Subject: Frame kit for our racing quadcopters

Hello,

We run a drone racing league and school, and our own mechanics repair the fleet between heats. We need a bare frame kit for a five-inch FPV racing quadcopter, 220 mm from each motor to the opposite one, 500 kits a year. Our pilots fly fast and forward, and they crash daily, on grass that is dusty or wet.

The kit should weigh 90 g with its screws and carry 0.5 kg of motors, battery and electronics. Each motor pulls up to 18 N. The frame should take a 50 N knock without damage: upward at its outermost point beyond a motor, rearward in front of the camera, or downward on an antenna's mount. After a worse crash, a mechanic must be able to replace what carries one motor and leave the electronics in place. Screws mustn't shake loose. The bare frame may stand up to 65 mm tall in our racks.

Our motors are up to 28 mm across, with M3 bases of 16 x 16 or 16 x 19 mm, and turn 127 mm propellers. The control boards have M3 holes on squares of 20 or 30.5 mm and stack 18 mm high. The digital video unit measures 44 x 38 x 14.5 mm. Its camera is 20 mm wide, has two M2 screws 6 mm apart on each side, and must tilt from 15 to 50 degrees up. Two stub antennas have 12 mm heads and angled plugs, 3.6 mm square and 6.8 mm high; they should point at least 50 degrees apart. The battery comes with a strap and a rubber pad that levels out screw heads.

You are a small shop for machined and printed parts. We know that you stock no carbon laminate and don't buy moulds for runs of this size.

Regards,
Fleet manager

## Design

## What the crashes and the motors ask

Two loads size the frame: 18 N of lift at each motor, and 50 N at an arm's tip. The 0.5 kg payload weighs only 5 N, so four motors at full pull, 72 N, govern in flight. Repair matters as much as strength, because something will bend every week.

## Four arms on one backbone

| Choice | Taken | Weighed against it | Why it loses |
|---|---|---|---|
| Arms | four equal arms, two screws each | one X cut from a single plate | one bent arm scraps the plate, and the electronics come off with it |
| Motor plan | 146 mm across, 164.5 mm along | a square of 155.5 mm | only 28 mm between front and rear propellers, against 37 mm |
| Arm material | pocketed 7075-T6 | solid phenolic of the same outline | 50 N x 77.5 mm on 14.7 mm³ gives 264 MPa at the outer bolt; phenolic breaks near 130 |
| Camera mount | two cheeks on the front standoffs | a separate bolted cage | it needs screws of its own, where the cheeks grip the standoffs |

The longer plan should give the rear propellers cleaner air in forward flight. It costs room at the nose: the propellers pass the camera cheeks by 2.3 mm, where a square plan leaves 4.8 mm.

The arms lie on a 3 mm bottom plate. A 2 mm brace covers each pair of roots, and four 30 mm standoffs carry the top plate. That leaves 36 mm between bottom and top plates. The boards and the video unit need 18 + 14.5 = 32.5 mm. The battery goes underneath, on its pad, since the arm screws' heads stand 1.65 mm below the plate.

## An arm that bends before it breaks

Standoff, outer bolt and motor lie on one line. The bolts are 17 mm apart and the motor is 77.5 mm from the inner one. At full pull the outer bolt holds 18 x 77.5 / 17 = 82 N, which is little for an M3 of class 10.9, good for about 4000 N. The second bolt also stops the arm from swivelling.

Carbon laminate would be the usual choice, but we have none. Aluminium 7075-T6 is our nearest stock to it in strength and stiffness, but it is heavier. Arms of 5 mm on a 4 mm plate would bring the kit to about 102 g, so the arms are 4 mm thick and the plate 3 mm. Pockets 3 mm deep in the arms' undersides take out about 11 g over the four, and 2 mm pockets in the bottom plate about 3 g more. Both leave a 1 mm floor. The plate stays solid under the arm roots, where the outer screws pull at it; pocketed, it would be about a third as strong there.

The arm is stressed most at the start of its pocketed shank, where 11.7 mm³ is left:

- full pull: 18 N x 53.7 mm / 11.7 mm³ = 83 MPa
- knock at the tip: 50 N x 70.7 mm / 11.7 mm³ = 302 MPa, against a yield of about 500

An arm is symmetrical about its length, so one spare fits all four corners. Its tip stands 17.4 mm beyond the motor's axis and meets the ground before a 28 mm motor does.

## Holding the camera without a cage

Each cheek is a sleeve on a front standoff, drawn out forward into a blade. The gap between the two is 20.5 mm. The upper camera screw is the pivot, and the lower one clamps in an arc of 6 mm radius.

A soft elastomer would cushion best, but our printers don't run it and moulds are out, so the cheeks are of PA12. Nylon doesn't stretch or squash, and that shapes them:

- The sleeve is slit, and its 5.9 mm bore springs over 6 mm knurls.
- Its step ends 0.2 mm below the top plate, so that the plate seats on the standoffs.
- A key 2.4 mm wide runs in a groove under the top plate and stops the cheek from turning. With 0.15 mm of play a side, it allows about 1 degree.

## Two antennas behind the deck

A forked holder hangs under the tail of the top plate. One cup rises 24 degrees and the other falls 34, so they point 58 degrees apart. The upper cup reaches 55.6 mm above the ground; an upright stem of the same 31 mm on the 43 mm deck would stand at 74 mm. Both cups clear the propellers by 3.5 mm or more in plan.

A knock on the upper cup levers on the two M2 screws. A heel 8 mm ahead of them keeps the pull to 50 x 44 / 8 = 275 N, or about 140 N each.

## Materials and making

| Piece | Material | Process | What the process asks |
|---|---|---|---|
| Bottom plate, 1 | aluminium 7075-T6 | milled from 8 mm plate, anodised | pockets from one side, 1.9 mm corners |
| Arm, 4 | aluminium 7075-T6 | milled from 10 mm plate, anodised | round-ended pockets from one side |
| Front and rear brace | phenolic laminate | routed from 2 mm sheet, tumbled | flat profile; turned over for hole lead-ins |
| Top plate, 1 | phenolic laminate | routed from 2.5 mm sheet, tumbled | 1.1 mm corners in the windows; turned over for the grooves |
| Cheeks, left and right | PA12 | powder printed upright, bore drilled | layers ring the standoff |
| Antenna holder, 1 | PA12 | powder printed on its side | layers run along both stems; powder leaves by the cups |

At 500 kits a year, all of this runs from programs and stock materials, with no moulds or dies. Braces and top plate carry little in flight, so they take laminate at about half aluminium's density.

The standoffs, screws and nuts are bought. All fourteen screws come with a threadlocker patch. The 12 mm outer arm screws pass right through their nuts, and the 14 mm inner ones reach 5 mm into the standoffs.

## Where the cables run

The phase leads are taped along the arms. The battery lead is tied down through two slots in the rear brace. The video unit hangs on ties round the top plate's side notches, and its camera lead runs forward between the cheeks. The antenna leads pass under the holder's hub and out through channels of 4 x 7.2 mm, which leave the angled plugs 0.2 mm on each side.

## Putting it together and changing an arm

1. Push an outer screw up through the bottom plate; add its arm, the brace and the nut, then the inner screw and standoff.
2. Slide the second arm in under the brace and fix it in the same way. Repeat at the other end, compare the diagonals and tighten.
3. Push the cheeks down the front standoffs.
4. Screw the antenna holder to the top plate on the bench, then close the frame with four screws.

To change an arm, take off the battery, undo its two screws from below and slide it out. The boards stay where they are. To change a cheek, undo the four top screws, lift the plate and take out the camera's two screws on that side.

## Check against the request

| Target | Verdict |
|---|---|
| 220 mm diagonal, 127 mm propellers | Met at rest, with 2.3 mm at the cheeks. Arm lean and key play may leave about 1.5 mm, and play in the arm's screw holes 1.1 (estimates); to be tested at full throttle, and the cheeks slimmed if they touch |
| 90 g | Not shown: about 88 g (estimate) is too close to call, so a kit must be weighed. Against 5 mm arms on a 4 mm plate, the arms save about 7 g, the plate 6 g and the shorter screws 1 g. It costs stiffness and some of the propellers' gap at the cheeks; to be tested |
| 18 N a motor, 0.5 kg carried | Arms met, at 83 MPa, against a yield of about 500 and a fatigue strength near 160; whole frame to be tested |
| 50 N on an arm's tip | Arm met, at 302 MPa of about 500; bottom plate to be worked out at the arm screws, then tested |
| 50 N rearward at the camera | To be tested. A standoff held at both ends sees 355 N mm on its 5 mm waist, 29 MPa, but sway of the frame adds to that and must be worked out |
| 50 N on an antenna mount | To be tested; the margin in the nylon is thin, at an estimated 31 MPa round the worst notch, of 42 to 48, and the notch itself may yield a little. That would be damage, so the wall there must be thickened; the top plate's stress is still to be worked out |
| Motor and board patterns, room for the electronics | Met: motor slots span 16 to 19 mm, board holes lie on 20 and 30.5 mm squares; 32.5 of 36 mm is used in height, and 44 of 51 mm between cheeks and antenna holder |
| Camera tilt, 15 to 50 degrees | The slot covers both ends; to be tried with the camera under the top plate, whose notch must grow if they touch |
| Antennas 50 degrees apart, with their plugs passed through | Angle met: 58. Plugs to be tried: 0.2 mm a side is little for a printed channel, which must be widened if they bind. The 12 mm heads have 12.4 mm bores with ribs; grip to be tried |
| 65 mm tall | Met: 55.6 mm |
| Motor support changed with electronics in place | To be tested. If a front standoff turns with its screw, the top plate and cheek must come off so that it can be held. That would miss the request, and the cheek would need an opening for a gripping tool |
| Screws stay tight | To be tested in flight. Clamped laminate creeps and patches wear with reuse, so intervals for retightening and new screws must be set |

Other weak spots remain. A hard crash leaves an arm bent, where carbon would spring back or break. A sideways knock on a bare cheek, before the camera ties the pair together, brings the wall of the key's groove near the laminate's limit; that wall must be thickened. The steel screws will rust in time on wet grass; a rustproof coating for them is still to be chosen.

design.py (build123d, millimetres) builds the pieces and their assembly, and ends with product, the parts list, where each made piece names the folder of its shop programs. Its other words: bodies: what moves as one, the first standing still; joints: a tree, each at 0 in the pose drawn; after: joints that move first; holds_by: the pair that keeps a setting, or hand, or load; order: each copy with the way it comes from, and how far; show: about six seconds of the product at work; comes_out: pulls right out; carries: the load of its use; yearly: how many are made in a year; spec: the ratings, loads, sizes and flows of such a product; tools: tool points with their payload.

FILE: design.py
"""Frame kit of a five-inch FPV racing quadcopter: a stretched X for a digital video unit. The nose points to -y."""
from math import cos, pi, radians, sin, tan

from build123d import *


# Layers, from the floor up
BOTTOM_T = 3
ARM_T = 4
BRACE_T = 2
STANDOFF_L = 30
TOP_T = 2.5
BUTTON_H = 1.65  # the frame stands on the heads of its arm screws
BOTTOM_Z = BUTTON_H
ARM_Z = BOTTOM_Z + BOTTOM_T
BRACE_Z = ARM_Z + ARM_T
STANDOFF_Z = BRACE_Z + BRACE_T
TOP_Z = STANDOFF_Z + STANDOFF_L
ROOF_Z = TOP_Z + TOP_T
EDGE_CHAMFER = 0.4  # arms and bottom plate
THIN_CHAMFER = 0.2  # braces and top plate
POCKET_FLOOR = 1  # pockets under the arms and the bottom plate keep aluminium near the mass of carbon

# Layout: standoff, outer bolt and motor lie on one line, 220 mm from motor to opposite motor
POST_X, POST_Y = 14.2, 31.7
SWEEP = 40.7  # from the crosswise axis
BOLT_PITCH = 17
ARM_L = 77.5
QUARTERS = [(-1, -1), (1, -1), (1, 1), (-1, 1)]

# Fasteners: ISO 7380 arm screws, DIN 7991 top screws, ISO 10642 holder screws, ISO 4032 nuts
M3, M3_PITCH, M3_CLEAR, M3_HEAD, M3_RIM, M3_KEY = 3, 0.5, 3.2, 6, 0.2, 2
M2, M2_PITCH, M2_CLEAR, M2_HEAD, M2_RIM, M2_KEY = 2, 0.4, 2.2, 4.4, 0.05, 1.3
M2_PRINTED_CLEAR = 2.4
BUTTON_D, BUTTON_RIM, BUTTON_TOP_D = 5.7, 0.25, 2.6
M3_NUT_AF, M3_NUT_H = 5.5, 2.4
M2_NUT_AF, M2_NUT_H = 4, 1.6
TOP_SCREW_L, OUTER_SCREW_L, INNER_SCREW_L, HOLDER_SCREW_L = 8, 12, 14, 10  # lengths
LEAD_IN = 0.3  # on bolt holes, bores and keys
BOLT_SINK_D = M3_CLEAR + 2 * LEAD_IN
TOP_SINK_D, HOLDER_SINK_D = M3_HEAD + 2 * M3_RIM, M2_HEAD + 2 * M2_RIM

# Arm, along x from its inner bolt
SHANK_W, CLAMP_W, ROOT_W = 8.5, 9, 10
ROOT_END, ROOT_R = 5, 4.8
CLAMP_RUNOUT, RUNOUT_R = 6, 30
MOTOR_HOLE = 7.5
MOTOR_CIRCLES = (16, 19)  # standard 16 x 16 and 16 x 19 motor bases, M3
PAD = [  # x from the motor axis, y and radius of each corner: neck, lobe, flank, lobe, throat, crash tip
    (-14.6, SHANK_W / 2, 15), (-7.2, 11.6, 3.6), (0.1, 6.3, 7), (7.8, 11.8, 3.5), (11.5, 4.2, 5), (22.8, 0, 2.9)]
ARM_POCKETS = [(8.5, 9.4, 6), (34, 25, 4.7), (60, 25, 5.7), (87.8, 10.2, 4)]  # middle, length and width

# Bottom plate
STACK_PATTERNS = (20, 30.5)  # standard flight controller squares, M3
WAIST_X, WAIST_R = 16.8, 40  # corners of the outline before rounding, and their radii
HIP, HIP_R = (19.6, 15.2), 9
FLANK, FLANK_BLEND_R = (17.5, 28.8), 18
CROTCH_Y, CROTCH_R = 30.9, 15
LOBE_END, LOBE_W, LOBE_END_R = 4.5, 8, 3.6
END_WINDOW = (3.6, 15, 10)  # apex, base and half width of the triangle before rounding
SIDE_WINDOW = (2.8, 13.2, 9.4)
WINDOW_TIP_R, WINDOW_R = 2.2, 3
OVAL_AT, OVAL_L, OVAL_W, OVAL_ANGLE = (5.1, 22.8), 8.6, 5.2, 45
POCKET_R = 1.9  # the pockets leave the full thickness round every hole, along every edge and under the arm roots
DECK_POCKETS = [(-24.4, 21, 15.4), (30.2, 21, 4)]  # y, width and length
FLANK_POCKET_AT, FLANK_POCKET = (14.5, 23.5), (5, 8.2)

# Braces
BRACE_END, BRACE_END_W, BRACE_END_R = 5, 8.6, 3.8
BRACE_INNER_X, BRACE_INNER_Y, BRACE_INNER_R = 15, 26.7, 7
FRONT_BRACE_Y, FRONT_BRACE_R = 29.3, 26
TIE_X, TIE_Y, TIE_L, TIE_W = 5.3, 37.2, 4.4, 2.4
TIE_LUG = [(11.2, 36.7, 4), (TIE_X, 42.5, 3), (0, 36.6, 3.4)]  # x, y and radius of each corner

# Top plate
TOP_HALF_W = 18.7
NOSE_Y, NOSE_X = -41, 15
CAMERA_NOTCH_Y, CAMERA_NOTCH_R = -32.5, 10
TOP_SIDE = [  # x, y and radius of each corner, from the nose to the tail
    (19.3, -31.7, 8), (15.8, -20.6, 3), (TOP_HALF_W, -17, 4), (TOP_HALF_W, 16.5, 4), (14.9, 21.3, 4),
    (19.1, 31.3, 10), (16.2, 38, 6.5), (10.6, 40.3, 5.5), (4.3, 35.4, 7)]
NOTCH_YS, NOTCH_R, NOTCH_DEPTH, NOTCH_BLEND_R = (-12, -2.3, 11.7), 2.6, 0.8, 0.8
CELL_W, CELL_R = 9.3, 1.1  # corners rounded for the cutter
CELL_Y, CELL_PITCH, CELL_L = -1, 11, 16.8  # middle row
END_CELL_OFFSET, END_CELL_PITCH, END_CELL_L = 16.2, 10.3, 15.4
HOLDER_SCREW_X = 4

# Standoff: stock hardware for multirotor frames
POST_D, POST_WAIST_D = 6, 5
KNURL_L, POST_TAPER_L, POST_CHAMFER = 6, 2, 0.3
KNURL_STARTS, KNURL_PITCH, KNURL_DEPTH, KNURL_ROOT = 15, 1.5, 0.2, 0.1  # a rolled diamond knurl
TOOTH_UNDER, TOOTH_OVER = 0.07, 0.02  # a flat diamond reaches past the round root and crest
DRILL_POINT = 118
POST_THREAD_L, POST_DRILL_L, POST_TAP_DRILL = 8, 10, 2.5

# Camera cheek, from the foot of its standoff
CAMERA_W, CAMERA_PLAY = 20, 0.25  # standard 20 mm camera between the cheeks; its screws take up the play
CHEEK_R, CHEEK_BORE = 4.2, POST_D - 0.1  # drilled after printing; the slit sleeve grips the knurls
CHEEK_END_PLAY = 0.2  # nylon doesn't squash as TPU does, and the top plate must seat on the standoffs
CHEEK_STEP_Z = STANDOFF_L - CHEEK_END_PLAY
CHEEK_REACH = 21.5  # to the nose
CHEEK_TAPER, CHEEK_KNEE, CHEEK_KNEE_R = 20, 9.5, 20  # angle and length of the outer flank, and its blend into the blade
CHEEK_TIP_T, CHEEK_FLARE = 2.8, 1  # the blade thins and opens toward the nose
CHEEK_FOOT, CHEEK_CHIN_Z, CHEEK_NOSE_R = 7.8, 14.5, 9
CHEEK_BROW_AHEAD, CHEEK_BROW_Z, CHEEK_BROW_R = 14.5, 26.5, 11
CHEEK_CHAMFER, CHEEK_LIP_PLAY = 0.5, 0.3
SEAM_Y, SEAM_W = 1.5, 0.5  # the seam runs through to the bore, so that the nylon sleeve springs where TPU stretches
KEY_X, KEY_AHEAD, KEY_W, KEY_H = -1.7, 4.5, 2.4, 1.5  # a key in a groove under the top plate's nose keeps the cheek from turning
KEY_PLAY = 0.15
GROOVE_DEPTH = KEY_H + KEY_PLAY
PIVOT_AHEAD, PIVOT_Z = 5, 18.5
TILT_R, TILT_RANGE = 6, (15, 50)  # the camera's second M2 screw runs in this arc
RECESS_D, RECESS_FLOOR, RECESS_EDGE = 5.2, 2, 0.2

# Antenna holder, from the middle between its screws, under the top plate
HUB_H, HUB_END = 7, 15
HEEL_L = 8  # a heel ahead of the screws keeps a knock from prising them
HUB_PLAN = [  # x, y and radius of each corner: heel, boss, shoulder, blend into the fork; under the top plate
    (4.5, -HEEL_L, 2), (8, -1.5, 4), (10.5, 5, 2.5), (3.4, 9.5, 7), (3.4, HUB_END, 0)]
HUB_SIDE = [  # y, z and radius of each corner: heel, underside, keel, back
    (-HEEL_L, 0, 0), (-HEEL_L, -1.5, 0), (-2.5, -HUB_H, 0), (3.5, -HUB_H, 3), (10.5, -11, 0), (HUB_END, -4, 0), (5.5, 0, 0)]
FORK_Y, FORK_Z = 7.8, -4.4
STEMS = [(24, 31), (-34, 29)]  # rise and length of each
STEM_W, STEM_DEPTH, STEM_BACK = 7.6, 11, 7
CUP_D, CUP_L, CUP_SHOULDER_R, CUP_RIM_R = 15, 10, 1.5, 0.3
FLARE_L, FLARE_R, FLARE_SINK, FLARE_BLEND_R = 9.5, 15, 0.2, 4
ANTENNA_D, CUP_CONE_L = 12, 3  # the head of a stub antenna
CUP_BORE = ANTENNA_D + 0.4
CUP_SLIT_W, CUP_SLIT_L = 3, 11.5  # a slit in its underside lets the nylon cup spring open where TPU stretches
RIB_GRIP = 0.3  # of the two ribs beside the slit; the head goes in and out with about 12 N
RIBS = [(-30, RIB_GRIP), (30, RIB_GRIP), (180, 0)]  # angle from the slit, and how far each stands into the head
RIB_R, RIB_L, RIB_LEAD_IN = 0.8, 4, 1.5
CHANNEL_W, CHANNEL_DEPTH, CHANNEL_R = 4, 7.2, 0.6  # passes an angled MMCX plug, 3.6 square and 6.8 high
OUTLET_W, OUTLET_DEPTH, OUTLET_FALL = 4.2, 7.2, 55  # both cables leave the fork behind the hub, falling forward
OUTLET_BACK = 5.4  # square toward the tail, where the second plug turns past the first cable
NUT_POCKET_AF, NUT_POCKET_H = M2_NUT_AF + 0.1, M2_NUT_H  # snug against turning; the screw draws the nut in

OVERRUN = 1  # of a sketch past what it trims


def on_arm(along, across=0):
    """A point of the rear right arm, from its inner bolt; across is positive toward the tail."""
    c, s = cos(radians(SWEEP)), sin(radians(SWEEP))
    return POST_X + along * c - across * s, POST_Y + along * s + across * c


def four(x, y):
    """A point in each quarter of the frame."""
    return [(sx * x, sy * y) for sx, sy in QUARTERS]


def both_sides(half):
    """Corners of the right half, followed by their mirror images."""
    return half + [(-x, y, r) for x, y, r in reversed(half) if x]


def outline(corners):
    """A face inside corners (x, y, radius)."""
    with BuildSketch(mode=Mode.PRIVATE) as sketch:
        with BuildLine():
            FilletPolyline([c[:2] for c in corners], radius=[c[2] for c in corners], close=True)
        make_face()
    face = sketch.face()
    return face if face.normal_at().Z > 0 else -face


def upper_rim(plate):
    return plate.faces().sort_by(Axis.Z)[-1].outer_wire().edges()


ARM_BOLTS_AT = [(0, 0), (BOLT_PITCH, 0)]
OUTER_BOLT = on_arm(BOLT_PITCH)
MOTOR = on_arm(ARM_L)
ARM_BOLTS = four(POST_X, POST_Y) + four(*OUTER_BOLT)
STACK_HOLES = [p for side in STACK_PATTERNS for p in four(side / 2, side / 2)]
HOLDER_HOLES = [(-HOLDER_SCREW_X, POST_Y), (HOLDER_SCREW_X, POST_Y)]


def from_below(points):
    """Places on an underside, looking up."""
    return [Location(p, (180, 0, 0)) for p in points]


def make_arm():
    root = [(-ROOT_END, ROOT_W / 2, ROOT_R), (BOLT_PITCH, CLAMP_W / 2, RUNOUT_R), (BOLT_PITCH + CLAMP_RUNOUT, SHANK_W / 2, RUNOUT_R)]
    half = root + [(ARM_L + x, y, r) for x, y, r in PAD]
    with BuildPart() as arm:
        with BuildSketch():
            add(outline(half + [(x, -y, r) for x, y, r in reversed(half) if y]))
            with Locations((ARM_L, 0)):
                Circle(MOTOR_HOLE / 2, mode=Mode.SUBTRACT)
        extrude(amount=ARM_T)
        chamfer(arm.edges().filter_by(Plane.XY), EDGE_CHAMFER)
        # Motor screw slots
        with BuildSketch():
            with Locations((ARM_L, 0)):
                with PolarLocations(sum(MOTOR_CIRCLES) / 4, 4, start_angle=45):
                    SlotCenterToCenter((MOTOR_CIRCLES[1] - MOTOR_CIRCLES[0]) / 2, M3_CLEAR)
        extrude(amount=ARM_T, mode=Mode.SUBTRACT)
        # Pockets in the underside
        with BuildSketch():
            for x, length, width in ARM_POCKETS:
                with Locations((x, 0)):
                    SlotOverall(length, width)
        extrude(amount=ARM_T - POCKET_FLOOR, mode=Mode.SUBTRACT)
        with Locations(*from_below(ARM_BOLTS_AT)):
            CounterSinkHole(M3_CLEAR / 2, BOLT_SINK_D / 2, counter_sink_angle=90)
    return arm.part


def make_bottom_plate():
    quarter = [(*HIP, HIP_R), (*FLANK, FLANK_BLEND_R),
               (*on_arm(BOLT_PITCH + LOBE_END, -LOBE_W / 2), LOBE_END_R), (*on_arm(BOLT_PITCH + LOBE_END, LOBE_W / 2), LOBE_END_R),
               (0, CROTCH_Y, CROTCH_R)]
    half = [(x, -y, r) for x, y, r in reversed(quarter)] + [(WAIST_X, 0, WAIST_R)] + quarter
    with BuildPart() as plate:
        with BuildSketch():
            add(outline(both_sides(half)))
            # Four windows round an X rib
            for (apex, base, wide), turns in ((END_WINDOW, (90, 270)), (SIDE_WINDOW, (0, 180))):
                window = outline([(apex, 0, WINDOW_TIP_R), (base, -wide, WINDOW_R), (base, wide, WINDOW_R)])
                for turn in turns:
                    add(window, rotation=turn, mode=Mode.SUBTRACT)
            # Two ovals behind the stack
            for side in (-1, 1):
                with Locations((side * OVAL_AT[0], OVAL_AT[1])):
                    SlotOverall(OVAL_L, OVAL_W, rotation=side * OVAL_ANGLE, mode=Mode.SUBTRACT)
        extrude(amount=BOTTOM_T)
        chamfer(plate.edges().filter_by(Plane.XY), EDGE_CHAMFER)
        with Locations(*STACK_HOLES):
            Hole(M3_CLEAR / 2)
        with Locations(*from_below(ARM_BOLTS)):
            CounterSinkHole(M3_CLEAR / 2, BOLT_SINK_D / 2, counter_sink_angle=90)
        # Pockets in the underside
        with BuildSketch():
            for y, width, length in DECK_POCKETS:
                with Locations((0, y)):
                    RectangleRounded(width, length, POCKET_R)
            with Locations(*four(*FLANK_POCKET_AT)):
                RectangleRounded(*FLANK_POCKET, POCKET_R)
        extrude(amount=BOTTOM_T - POCKET_FLOOR, mode=Mode.SUBTRACT)
    return plate.part


def brace_half():
    """Corners from the edge that faces the stack round the end over the outer bolt."""
    return [(BRACE_INNER_X, BRACE_INNER_Y, BRACE_INNER_R),
            *[(*on_arm(BOLT_PITCH + BRACE_END, side * BRACE_END_W / 2), BRACE_END_R) for side in (-1, 1)]]


def make_front_brace():
    half = brace_half() + [(0, FRONT_BRACE_Y, FRONT_BRACE_R)]
    with BuildPart() as brace:
        with BuildSketch():
            add(outline(both_sides([(x, -y, r) for x, y, r in half])))
        extrude(amount=BRACE_T)
        chamfer(upper_rim(brace), THIN_CHAMFER)
        with Locations(*from_below(p for p in ARM_BOLTS if p[1] < 0)):
            CounterSinkHole(M3_CLEAR / 2, BOLT_SINK_D / 2, counter_sink_angle=90)
    return brace.part


def make_rear_brace():
    with BuildPart() as brace:
        with BuildSketch():
            add(outline(both_sides(brace_half() + TIE_LUG)))
            # Tie slots
            with Locations((-TIE_X, TIE_Y), (TIE_X, TIE_Y)):
                SlotOverall(TIE_L, TIE_W, rotation=90, mode=Mode.SUBTRACT)
        extrude(amount=BRACE_T)
        chamfer(upper_rim(brace), THIN_CHAMFER)
        with Locations(*from_below(p for p in ARM_BOLTS if p[1] > 0)):
            CounterSinkHole(M3_CLEAR / 2, BOLT_SINK_D / 2, counter_sink_angle=90)
    return brace.part


def cell(length):
    """A honeycomb window: a hexagon stretched along y."""
    shoulder = length / 2 - CELL_W / 2 * tan(radians(30))
    return outline(both_sides([(0, -length / 2, CELL_R), (CELL_W / 2, -shoulder, CELL_R), (CELL_W / 2, shoulder, CELL_R), (0, length / 2, CELL_R)]))


def key_grooves():
    """Two slots under the top plate, open at its nose."""
    with BuildSketch(mode=Mode.PRIVATE) as grooves:
        with Locations((0, NOSE_Y)):
            with GridLocations(2 * (POST_X + KEY_X), 0, 2, 1):
                SlotOverall(2 * (-NOSE_Y - POST_Y - KEY_AHEAD + KEY_PLAY), KEY_W + 2 * KEY_PLAY, rotation=90)
    return grooves.sketch


def make_top_plate():
    with BuildPart() as plate:
        with BuildSketch() as plan:
            add(outline(both_sides([(NOSE_X, NOSE_Y, 0), *TOP_SIDE])))
            # Notch over the camera
            with Locations((0, CAMERA_NOTCH_Y - CAMERA_NOTCH_R)):
                Circle(CAMERA_NOTCH_R, mode=Mode.SUBTRACT)
            # Three tie notches a side
            with Locations(*[(side * (TOP_HALF_W + NOTCH_R - NOTCH_DEPTH), y) for side in (-1, 1) for y in NOTCH_YS]):
                Circle(NOTCH_R, mode=Mode.SUBTRACT)
            fillet([v for v in plan.vertices() if abs(v.X) > TOP_HALF_W - NOTCH_DEPTH / 2 and any(abs(v.Y - y) < NOTCH_R for y in NOTCH_YS)], NOTCH_BLEND_R)
            # Honeycomb
            with Locations((0, CELL_Y)):
                with GridLocations(CELL_PITCH, 0, 3, 1):
                    add(cell(CELL_L), mode=Mode.SUBTRACT)
                with GridLocations(END_CELL_PITCH, 2 * END_CELL_OFFSET, 2, 2):
                    add(cell(END_CELL_L), mode=Mode.SUBTRACT)
        extrude(amount=TOP_T)
        chamfer(upper_rim(plate), THIN_CHAMFER)
        with Locations(Plane.XY.offset(TOP_T)):
            with Locations(*four(POST_X, POST_Y)):
                CounterSinkHole(M3_CLEAR / 2, TOP_SINK_D / 2, counter_sink_angle=90)
            with Locations(*HOLDER_HOLES):
                CounterSinkHole(M2_CLEAR / 2, HOLDER_SINK_D / 2, counter_sink_angle=90)
        # Grooves for the cheeks' keys
        with BuildSketch():
            add(key_grooves())
        extrude(amount=GROOVE_DEPTH, mode=Mode.SUBTRACT)
    return plate.part


def knurl_tooth():
    """One flat-topped diamond, standing along +x from under the knurl's root to over its crest."""
    aspect = pi * (POST_D - KNURL_DEPTH) / KNURL_STARTS / KNURL_PITCH
    foot = (KNURL_PITCH - KNURL_ROOT) / 2
    with BuildPart(mode=Mode.PRIVATE) as tooth:
        for radius, half in ((POST_D / 2 - KNURL_DEPTH - TOOTH_UNDER, foot), (POST_D / 2 + TOOTH_OVER, foot - KNURL_DEPTH)):
            with BuildSketch(Plane.YZ.offset(radius)):
                Polygon((half * aspect, 0), (0, half), (-half * aspect, 0), (0, -half), align=None)
        loft(ruled=True)
    return tooth.part


def make_standoff():
    end, waist = POST_D / 2, POST_WAIST_D / 2
    lower = [(0, 0), (end - POST_CHAMFER, 0), (end, POST_CHAMFER), (end, KNURL_L), (waist, KNURL_L + POST_TAPER_L)]
    point = POST_TAP_DRILL / 2 / tan(radians(DRILL_POINT / 2))
    last, collar = round(2 * STANDOFF_L / KNURL_PITCH), round((2 * KNURL_L + POST_TAPER_L) / KNURL_PITCH)
    rows = [k for k in range(last + 1) if min(k, last - k) <= collar]
    with BuildPart() as post:
        # Core, with a diamond knurl at each end
        Cylinder(end - KNURL_DEPTH, STANDOFF_L, align=(Align.CENTER, Align.CENTER, Align.MIN))
        with Locations(*[Location((0, 0, k * KNURL_PITCH / 2), (k + 1) * 180 / KNURL_STARTS) for k in rows]):
            with PolarLocations(0, KNURL_STARTS):
                add(knurl_tooth())
        # Two collars and a waist
        with BuildSketch(Plane.XZ):
            Polygon(*lower, *[(r, STANDOFF_L - z) for r, z in reversed(lower)], align=None)
        revolve(axis=Axis.Z, mode=Mode.INTERSECT)
        # M3 at both ends
        with BuildSketch(Plane.XZ):
            bore = [(0, 0), (M3 / 2, 0), (M3 / 2, POST_THREAD_L), (POST_TAP_DRILL / 2, POST_THREAD_L), (POST_TAP_DRILL / 2, POST_DRILL_L), (0, POST_DRILL_L + point)]
            Polygon(*bore, align=None)
            Polygon(*[(r, STANDOFF_L - z) for r, z in reversed(bore)], align=None)
        revolve(axis=Axis.Z, mode=Mode.SUBTRACT)
    return post.part


def make_right_cheek():
    """Round its standoff's axis; the camera lies toward -x."""
    face, nose, lip = CAMERA_W / 2 + CAMERA_PLAY - POST_X, -CHEEK_REACH, NOSE_Y + POST_Y - CHEEK_LIP_PLAY
    high = STANDOFF_L + TOP_T
    with BuildPart() as cheek:
        # Side view: a step for the top plate, a round brow and a raked chin
        with BuildSketch(Plane.YZ):
            add(outline([(CHEEK_R + OVERRUN, 0, 0), (CHEEK_R + OVERRUN, CHEEK_STEP_Z, 0), (lip, CHEEK_STEP_Z, 0), (lip, high, 0),
                         (-CHEEK_BROW_AHEAD, high, CHEEK_BROW_R), (nose, CHEEK_BROW_Z, CHEEK_NOSE_R),
                         (nose, CHEEK_CHIN_Z, CHEEK_NOSE_R), (-CHEEK_FOOT, 0, 0)]))
        extrude(amount=2 * CHEEK_R, both=True)
        # Plan: a sleeve that tapers to a blade
        with BuildSketch():
            tip = face + CHEEK_FLARE
            with BuildLine():
                back = CenterArc((0, 0), CHEEK_R, -CHEEK_TAPER, 90 + CHEEK_TAPER)
                knee = back @ 0 + Vector(-sin(radians(CHEEK_TAPER)), -cos(radians(CHEEK_TAPER))) * CHEEK_KNEE
                FilletPolyline(back @ 1, (face, CHEEK_R), (face, lip), (tip, nose - OVERRUN), (tip + CHEEK_TIP_T, nose - OVERRUN), knee, back @ 0,
                               radius=[CHEEK_CHAMFER, 0, 0, 0, CHEEK_KNEE_R])
            make_face()
        extrude(amount=high, mode=Mode.INTERSECT)
        # Broken edges on both sides of brow, nose and chin
        rim = [f for f in cheek.faces() if abs(f.normal_at().X) < 1e-6 and f.center().Y < lip]
        chamfer([e for f in rim for e in f.edges() if abs(e.tangent_at().X) < 0.9], CHEEK_CHAMFER)
        # Key on the step
        with BuildSketch(Plane.XY.offset(CHEEK_STEP_Z)):
            with Locations((KEY_X, lip)):
                SlotOverall(2 * (-lip - KEY_AHEAD), KEY_W, rotation=90)
            split(bisect_by=Plane.XZ.offset(-lip), keep=Keep.BOTTOM)
        extrude(amount=KEY_H)
        crown = cheek.edges().filter_by_position(Axis.Z, CHEEK_STEP_Z + KEY_H, CHEEK_STEP_Z + KEY_H).filter_by(Plane.XY)
        chamfer([e for e in crown if e.center().Y > lip + LEAD_IN], LEAD_IN)
        # Bore, slit along the seam
        with Locations(Plane.YX):
            CounterSinkHole(CHEEK_BORE / 2, CHEEK_BORE / 2 + LEAD_IN, counter_sink_angle=90)
        with BuildSketch():
            with Locations((face, SEAM_Y)):
                Rectangle(CHEEK_R, SEAM_W)
        extrude(amount=CHEEK_STEP_Z, mode=Mode.SUBTRACT)
        # Camera pivot and tilt slot, with recesses for the heads
        for width, start in ((M2_PRINTED_CLEAR, face - OVERRUN), (RECESS_D, face + RECESS_FLOOR)):
            with BuildSketch(Plane.YZ.offset(start)):
                with Locations((-PIVOT_AHEAD, PIVOT_Z)):
                    Circle(width / 2)
                    SlotArc(Edge.make_circle(TILT_R, start_angle=270 - TILT_RANGE[1], end_angle=270 - TILT_RANGE[0]), width)
            extrude(amount=3 * CHEEK_R, mode=Mode.SUBTRACT)
        # Broken edges round the recesses, and a lead-in on the lip for the top plate
        mouths = [e for e in cheek.edges(Select.LAST) if e.bounding_box().min.X > 0 and abs(e.tangent_at().X) < 0.9]
        chamfer(mouths, RECESS_EDGE)
        chamfer(cheek.edges().filter_by(Axis.X).group_by(Axis.Z)[-1].sort_by(Axis.Y)[-1], LEAD_IN)
    return cheek.part


def make_left_cheek():
    with BuildPart() as cheek:
        add(make_right_cheek())
        mirror(about=Plane.YZ, mode=Mode.REPLACE)
    return cheek.part


def stem_plane(rise):
    """Square to a stem at the fork, with z along the stem."""
    return Plane((0, FORK_Y, FORK_Z), x_dir=(1, 0, 0), z_dir=(0, cos(radians(rise)), sin(radians(rise))))


def mitred_stem(rise, length):
    """A stem up to its cup, cut where it meets the other."""
    middle = sum(angle for angle, _ in STEMS) / 2
    with BuildPart(mode=Mode.PRIVATE) as stem:
        with BuildSketch(stem_plane(rise).offset(-STEM_BACK)):
            SlotOverall(STEM_DEPTH, STEM_W, rotation=90)
        extrude(amount=STEM_BACK + length)
        split(bisect_by=stem_plane(middle + 90), keep=Keep.TOP if rise > middle else Keep.BOTTOM)
    return stem.part


def holder_hub():
    """A block with a wedge-shaped heel, and shoulders that blend into the fork."""
    with BuildPart(mode=Mode.PRIVATE) as hub:
        with BuildSketch():
            add(outline(both_sides(HUB_PLAN)))
        extrude(amount=-2 * HUB_H)
        with BuildSketch(Plane.YZ):
            add(outline(HUB_SIDE))
        extrude(amount=POST_X, both=True, mode=Mode.INTERSECT)
    return hub.part


def make_antenna_holder():
    with BuildPart() as holder:
        for rise, length in STEMS:
            plane, base = stem_plane(rise), length - CUP_L
            add(mitred_stem(rise, base))
            # Cup on a hollow flare
            with BuildSketch(plane * Plane.XZ.location) as cup:
                with BuildLine():
                    neck = (STEM_W / 2 - FLARE_SINK, base - FLARE_L)
                    Polyline(neck, (0, base - FLARE_L), (0, length), (CUP_D / 2, length), (CUP_D / 2, base))
                    RadiusArc((CUP_D / 2, base), neck, -FLARE_R)
                make_face()
                shoulder, rim = cup.vertices().group_by(Axis.X)[-1].sort_by(Axis.Y)
                fillet(shoulder, CUP_SHOULDER_R)
                fillet(rim, CUP_RIM_R)
            revolve(axis=Axis(plane.origin, plane.z_dir))
            fillet(holder.edges(Select.LAST).filter_by(GeomType.BSPLINE), FLARE_BLEND_R)
        add(holder_hub())
        # Cable ways and ribbed cups
        for rise, length in STEMS:
            plane, base = stem_plane(rise), length - CUP_L
            with BuildSketch(plane):
                RectangleRounded(CHANNEL_W, CHANNEL_DEPTH, CHANNEL_R)
            extrude(amount=length, mode=Mode.SUBTRACT)
            with BuildSketch(plane * Plane.XZ.location):
                bore, throat = CUP_BORE / 2, ANTENNA_D / 2 - RIB_GRIP - FLARE_SINK
                Polygon((0, base - CUP_CONE_L), (CHANNEL_W / 2 - FLARE_SINK, base - CUP_CONE_L), (throat, base), (bore, base), (bore, length - RIB_L),
                        (throat, length - RIB_L), (throat, length - RIB_LEAD_IN), (bore + LEAD_IN, length), (0, length), align=None)
            revolve(axis=Axis(plane.origin, plane.z_dir), mode=Mode.SUBTRACT)
            with BuildSketch(plane.offset(length - RIB_L)):
                Circle(CUP_BORE / 2)
                for angle, grip in RIBS:
                    with PolarLocations(ANTENNA_D / 2 - grip + RIB_R, 1, start_angle=90 + angle):
                        Circle(RIB_R, mode=Mode.SUBTRACT)
            extrude(amount=RIB_L, mode=Mode.SUBTRACT)
            # Slit in the underside
            with BuildSketch(plane * Plane.XZ.location):
                with Locations((0, length)):
                    SlotOverall(2 * CUP_SLIT_L, CUP_SLIT_W, rotation=90)
            extrude(amount=-CUP_D, mode=Mode.SUBTRACT)
        with BuildSketch(stem_plane(OUTLET_FALL).offset(OUTLET_W / 2)):
            SlotOverall(OUTLET_DEPTH, OUTLET_W, rotation=90)
            RectangleRounded(OUTLET_W, OUTLET_BACK, CHANNEL_R, align=(Align.CENTER, Align.MIN))
        extrude(amount=-2 * STEM_DEPTH, mode=Mode.SUBTRACT)
        # Screw holes and nut pockets
        with BuildSketch():
            with GridLocations(2 * HOLDER_SCREW_X, 0, 2, 1):
                Circle(M2_PRINTED_CLEAR / 2)
        extrude(amount=-HUB_H, mode=Mode.SUBTRACT)
        with BuildSketch(Plane.XY.offset(NUT_POCKET_H - HUB_H)):
            with GridLocations(2 * HOLDER_SCREW_X, 0, 2, 1):
                RegularPolygon(NUT_POCKET_AF / 2, 6, major_radius=False, rotation=30)
        extrude(amount=-HUB_H, mode=Mode.SUBTRACT)
    return holder.part


def countersunk_screw(d, head, rim, key, length):
    """The head's face lies at z = 0, the shank points down."""
    cone, end = rim + (head - d) / 2, d / 10
    with BuildPart() as screw:
        with BuildSketch(Plane.XZ):
            Polygon((0, 0), (0, -length), (d / 2 - end, -length), (d / 2, end - length), (d / 2, -cone), (head / 2, -rim), (head / 2, 0), align=None)
        revolve(axis=Axis.Z)
        with BuildSketch():
            RegularPolygon(key / 2, 6, major_radius=False)
        extrude(amount=-0.6 * key, mode=Mode.SUBTRACT)
    return screw.part


def button_screw(length):
    """M3; the head stands on z = 0, the shank points down."""
    end = M3 / 10
    with BuildPart() as screw:
        with BuildSketch(Plane.XZ):
            with BuildLine():
                rim, top = (BUTTON_D / 2, BUTTON_RIM), (BUTTON_TOP_D / 2, BUTTON_H)
                Polyline(top, (0, BUTTON_H), (0, -length), (M3 / 2 - end, -length), (M3 / 2, end - length), (M3 / 2, 0), (BUTTON_D / 2, 0), rim)
                RadiusArc(top, rim, BUTTON_D / 2)
            make_face()
        revolve(axis=Axis.Z)
        with BuildSketch(Plane.XY.offset(BUTTON_H)):
            RegularPolygon(M3_KEY / 2, 6, major_radius=False)
        extrude(amount=-0.6 * M3_KEY, mode=Mode.SUBTRACT)
    return screw.part


def hexagon_nut(d, flats, high):
    face, past = 0.48 * flats, 0.6 * flats
    bevel, mouth = (past - face) * tan(radians(30)), d / 15
    with BuildPart() as nut:
        with BuildSketch(Plane.XZ):
            Polygon((d / 2, mouth), (d / 2 + mouth, 0), (face, 0), (past, bevel), (past, high - bevel), (face, high), (d / 2 + mouth, high), (d / 2, high - mouth), align=None)
        revolve(axis=Axis.Z)
        with BuildSketch():
            RegularPolygon(flats / 2, 6, major_radius=False, rotation=30)
        extrude(amount=high, mode=Mode.INTERSECT)
    return nut.part


def make_top_screw():
    return countersunk_screw(M3, M3_HEAD, M3_RIM, M3_KEY, TOP_SCREW_L)


def make_outer_arm_screw():
    return button_screw(OUTER_SCREW_L)


def make_inner_arm_screw():
    return button_screw(INNER_SCREW_L)


def make_holder_screw():
    return countersunk_screw(M2, M2_HEAD, M2_RIM, M2_KEY, HOLDER_SCREW_L)


def make_arm_nut():
    return hexagon_nut(M3, M3_NUT_AF, M3_NUT_H)


def make_holder_nut():
    return hexagon_nut(M2, M2_NUT_AF, M2_NUT_H)


if __name__ == "__main__":
    arm, standoff, arm_nut, holder_nut = make_arm(), make_standoff(), make_arm_nut(), make_holder_nut()
    top_screw, holder_screw = make_top_screw(), make_holder_screw()
    outer_screw, inner_screw = make_outer_arm_screw(), make_inner_arm_screw()
    posts, bolts = four(POST_X, POST_Y), four(*OUTER_BOLT)
    headings = [180 + SWEEP, -SWEEP, SWEEP, 180 - SWEEP]
    assembly = Compound(children=[
        Location((0, 0, BOTTOM_Z)) * make_bottom_plate(),  # Bottom plate-1
        *[Location((*p, ARM_Z), heading) * arm for p, heading in zip(posts, headings)],  # Arm
        Location((0, 0, BRACE_Z)) * make_front_brace(),  # Front brace-1
        Location((0, 0, BRACE_Z)) * make_rear_brace(),  # Rear brace-1
        *[Location((*p, BOTTOM_Z), (180, 0, 0)) * outer_screw for p in bolts],  # Outer arm screw
        *[Location((*p, BOTTOM_Z), (180, 0, 0)) * inner_screw for p in posts],  # Inner arm screw
        *[Location((*p, STANDOFF_Z)) * arm_nut for p in bolts],  # Arm nut
        *[Location((*p, STANDOFF_Z)) * standoff for p in posts],  # Standoff
        Location((-POST_X, -POST_Y, STANDOFF_Z)) * make_left_cheek(),  # Left cheek-1
        Location((POST_X, -POST_Y, STANDOFF_Z)) * make_right_cheek(),  # Right cheek-1
        Location((0, 0, TOP_Z)) * make_top_plate(),  # Top plate-1
        Location((0, POST_Y, TOP_Z)) * make_antenna_holder(),  # Antenna holder-1
        *[Location((*p, ROOF_Z)) * holder_screw for p in HOLDER_HOLES],  # Holder screw
        *[Location((*p, TOP_Z - HUB_H + NUT_POCKET_H - M2_NUT_H)) * holder_nut for p in HOLDER_HOLES],  # Holder nut
        *[Location((*p, ROOF_Z)) * top_screw for p in posts],  # Top screw
    ])


def copies(name, count=4):
    return [f"{name}-{k + 1}" for k in range(count)]


def locked_screw(name, d, pitch, start, length):
    """A bought screw whose thread comes coated with threadlocker, against the motors' shaking."""
    return {"bought": f"{name}, with threadlocker patch", "material": "steel", "finish": SCREW_FINISH,
            "threads": [{"male": True, "d": d, "pitch": pitch, "from": [0, 0, -start], "to": [0, 0, -length]}]}


def arm_pair(first, second, brace):
    """Steps for one end of the frame. The driver holds each screw from below until its nut or standoff is on;
    the second arm slides in under the brace, and the four are tightened last."""
    def bolted(screw, *pieces):
        return [{"put": [screw], "from": DOWN, "travel": 20}, *[{"put": [piece], "from": UP, "travel": 20} for piece in pieces]]

    outward = Vector(four(*MOTOR)[second - 1]) - Vector(four(POST_X, POST_Y)[second - 1])
    return [*bolted(f"Outer arm screw-{first}", f"Arm-{first}", brace, f"Arm nut-{first}"),
            *bolted(f"Inner arm screw-{first}", f"Standoff-{first}"),
            {"put": [f"Arm-{second}"], "from": list(outward.normalized()), "travel": 35},
            *bolted(f"Outer arm screw-{second}", f"Arm nut-{second}"),
            *bolted(f"Inner arm screw-{second}", f"Standoff-{second}")]


ALLOY = {"material": "aluminium 7075-T6", "finish": "#38383a anodised"}
LAMINATE = {"material": "phenolic laminate", "finish": "#38383a plastic"}
PRINTED = {"material": "PA12", "finish": "#141416 plastic"}
SCREW_FINISH = "#b5a08a steel"

UP, DOWN = [0, 0, 1], [0, 0, -1]
CHEEK_LIFT, LID_LIFT, SCREW_LIFT = 31, 35, 45
SCREWS_OUT = {f"top screw {k + 1}": 360 * SCREW_LIFT / M3_PITCH for k in range(4)}
THRUST, KNOCK = 18, 50  # newtons: one motor at full throttle; a knock on a crash guard or an arm's tip
CRASH_TIP = 17  # beyond the motor axis
PAYLOAD_KG = 0.5  # motors, battery and electronics of a finished aircraft, estimated
UPPER_CUP = stem_plane(STEMS[0][0]).offset(STEMS[0][1]).origin + Vector(0, POST_Y, TOP_Z)

product = {
    "name": "FPV racing quadcopter frame, 5 inch, 220 mm",
    "yearly": 500,
    "pieces": {
        "Bottom plate": {"folder": "bottom_plate", **ALLOY},
        "Arm": {"folder": "arm", **ALLOY},
        "Front brace": {"folder": "front_brace", **LAMINATE},
        "Rear brace": {"folder": "rear_brace", **LAMINATE},
        "Top plate": {"folder": "top_plate", **LAMINATE},
        "Standoff": {"bought": f"knurled standoff M3 x {STANDOFF_L}, {POST_D} mm, waisted, female both ends, clear anodised",
                     "material": "aluminium 6061-T6", "finish": "aluminium",
                     "threads": [{"male": False, "d": M3, "pitch": M3_PITCH, "from": [0, 0, a], "to": [0, 0, b]}
                                 for a, b in ((0, POST_THREAD_L), (STANDOFF_L, STANDOFF_L - POST_THREAD_L))]},
        "Left cheek": {"folder": "left_cheek", **PRINTED},
        "Right cheek": {"folder": "right_cheek", **PRINTED},
        "Antenna holder": {"folder": "antenna_holder", **PRINTED},
        "Outer arm screw": locked_screw(f"button head screw ISO 7380 M3x{OUTER_SCREW_L} 10.9", M3, M3_PITCH, 0, OUTER_SCREW_L),
        "Inner arm screw": locked_screw(f"button head screw ISO 7380 M3x{INNER_SCREW_L} 10.9", M3, M3_PITCH, 0, INNER_SCREW_L),
        "Top screw": locked_screw(f"countersunk screw DIN 7991 M3x{TOP_SCREW_L} 12.9", M3, M3_PITCH, (TOP_SINK_D - M3) / 2, TOP_SCREW_L),
        "Holder screw": locked_screw(f"countersunk screw ISO 10642 M2x{HOLDER_SCREW_L} 10.9", M2, M2_PITCH, (HOLDER_SINK_D - M2) / 2, HOLDER_SCREW_L),
        "Arm nut": {"bought": "ISO4032 M3", "finish": "nickel"},
        "Holder nut": {"bought": "ISO4032 M2"},
    },
    # The kit is sold without motors or electronics, so it has no drives. What moves is its service:
    # four screws free the top plate, and the cheeks then slide off their standoffs.
    "bodies": {
        "frame": ["Bottom plate-1"],
        "lid": ["Top plate-1", "Antenna holder-1", *copies("Holder screw", 2), *copies("Holder nut", 2)],
        "left cheek": ["Left cheek-1"],
        "right cheek": ["Right cheek-1"],
        **{body: [screw] for body, screw in zip(SCREWS_OUT, copies("Top screw"))},
    },
    "joints": [
        *[{"name": name, "type": "screw", "on": "frame", "moves": name, "at": [*p, TOP_Z], "axis": UP, "pitch": M3_PITCH,
           "range": [0, out], "comes_out": True} for (name, out), p in zip(SCREWS_OUT.items(), four(POST_X, POST_Y))],
        # The four screws clamp the top plate; once they are out a hand lifts it straight up, off the cheeks' keys
        {"name": "top plate", "type": "slide", "on": "frame", "moves": "lid", "at": [0, 0, TOP_Z], "axis": UP,
         "range": [0, LID_LIFT], "after": SCREWS_OUT, "comes_out": True, "holds_by": "hand"},
        # Each cheek grips its standoff, and is shut in and keyed by the top plate until that is off
        *[{"name": name, "type": "slide", "on": "frame", "moves": name, "at": [x, -POST_Y, STANDOFF_Z], "axis": UP,
           "range": [0, CHEEK_LIFT], "after": {**SCREWS_OUT, "top plate": LID_LIFT}, "comes_out": True, "holds_by": pair}
          for name, x, pair in (("left cheek", -POST_X, ["Left cheek-1", "Standoff-1"]), ("right cheek", POST_X, ["Right cheek-1", "Standoff-2"]))],
    ],
    "show": [
        {"move": SCREWS_OUT, "seconds": 1.4},
        {"move": {"top plate": LID_LIFT}, "seconds": 1},
        {"move": {"left cheek": CHEEK_LIFT, "right cheek": CHEEK_LIFT}, "seconds": 0.8},
        {"move": {"left cheek": 0, "right cheek": 0}, "seconds": 0.8},
        {"move": {"top plate": 0}, "seconds": 1},
        {"move": dict.fromkeys(SCREWS_OUT, 0), "seconds": 1.4},
    ],
    "order": [
        # The bottom plate is gripped at its waist, with both faces free
        {"put": ["Bottom plate-1"]},
        *arm_pair(1, 2, "Front brace-1"),
        *arm_pair(3, 4, "Rear brace-1"),
        {"put": ["Left cheek-1", "Right cheek-1"], "from": UP, "travel": 35},
        {"group": "lid", "steps": [
            {"put": ["Antenna holder-1"]},
            {"put": copies("Holder nut", 2), "from": DOWN, "travel": 10},
            {"put": ["Top plate-1"], "from": UP, "travel": 25},
            {"put": copies("Holder screw", 2), "from": UP, "travel": 15}]},
        {"put": ["@lid"], "from": UP, "travel": 35},
        {"put": copies("Top screw"), "from": UP, "travel": 15},
    ],
    "tools": [{"on": "Bottom plate-1", "at": [0, 0, ARM_Z], "payload_kg": PAYLOAD_KG}],
    # At full throttle the load pulls against all four motors
    "carries": [{"on": ["Bottom plate-1"], "newtons": 4 * THRUST}],
    "spec": {
        "grams": 90,
        "mates": [["Bottom plate-1", f"holes {side}"] for side in STACK_PATTERNS] + [["Arm-1", f"PCD {MOTOR_CIRCLES[0]}"]],
        "loads": [
            *[{"on": arm, "newtons": THRUST, "way": UP, "at": [*p, BRACE_Z]} for arm, p in zip(copies("Arm"), four(*MOTOR))],
            {"on": "Arm-3", "newtons": KNOCK, "way": UP, "at": [*on_arm(ARM_L + CRASH_TIP), ARM_Z]},
            {"on": "Antenna holder-1", "newtons": KNOCK, "way": [0, 0, -1], "at": list(UPPER_CUP)},
            {"on": "Right cheek-1", "newtons": KNOCK, "way": [0, 1, 0], "at": [POST_X, -POST_Y - CHEEK_REACH, STANDOFF_Z + PIVOT_Z]},
        ],
    },
}
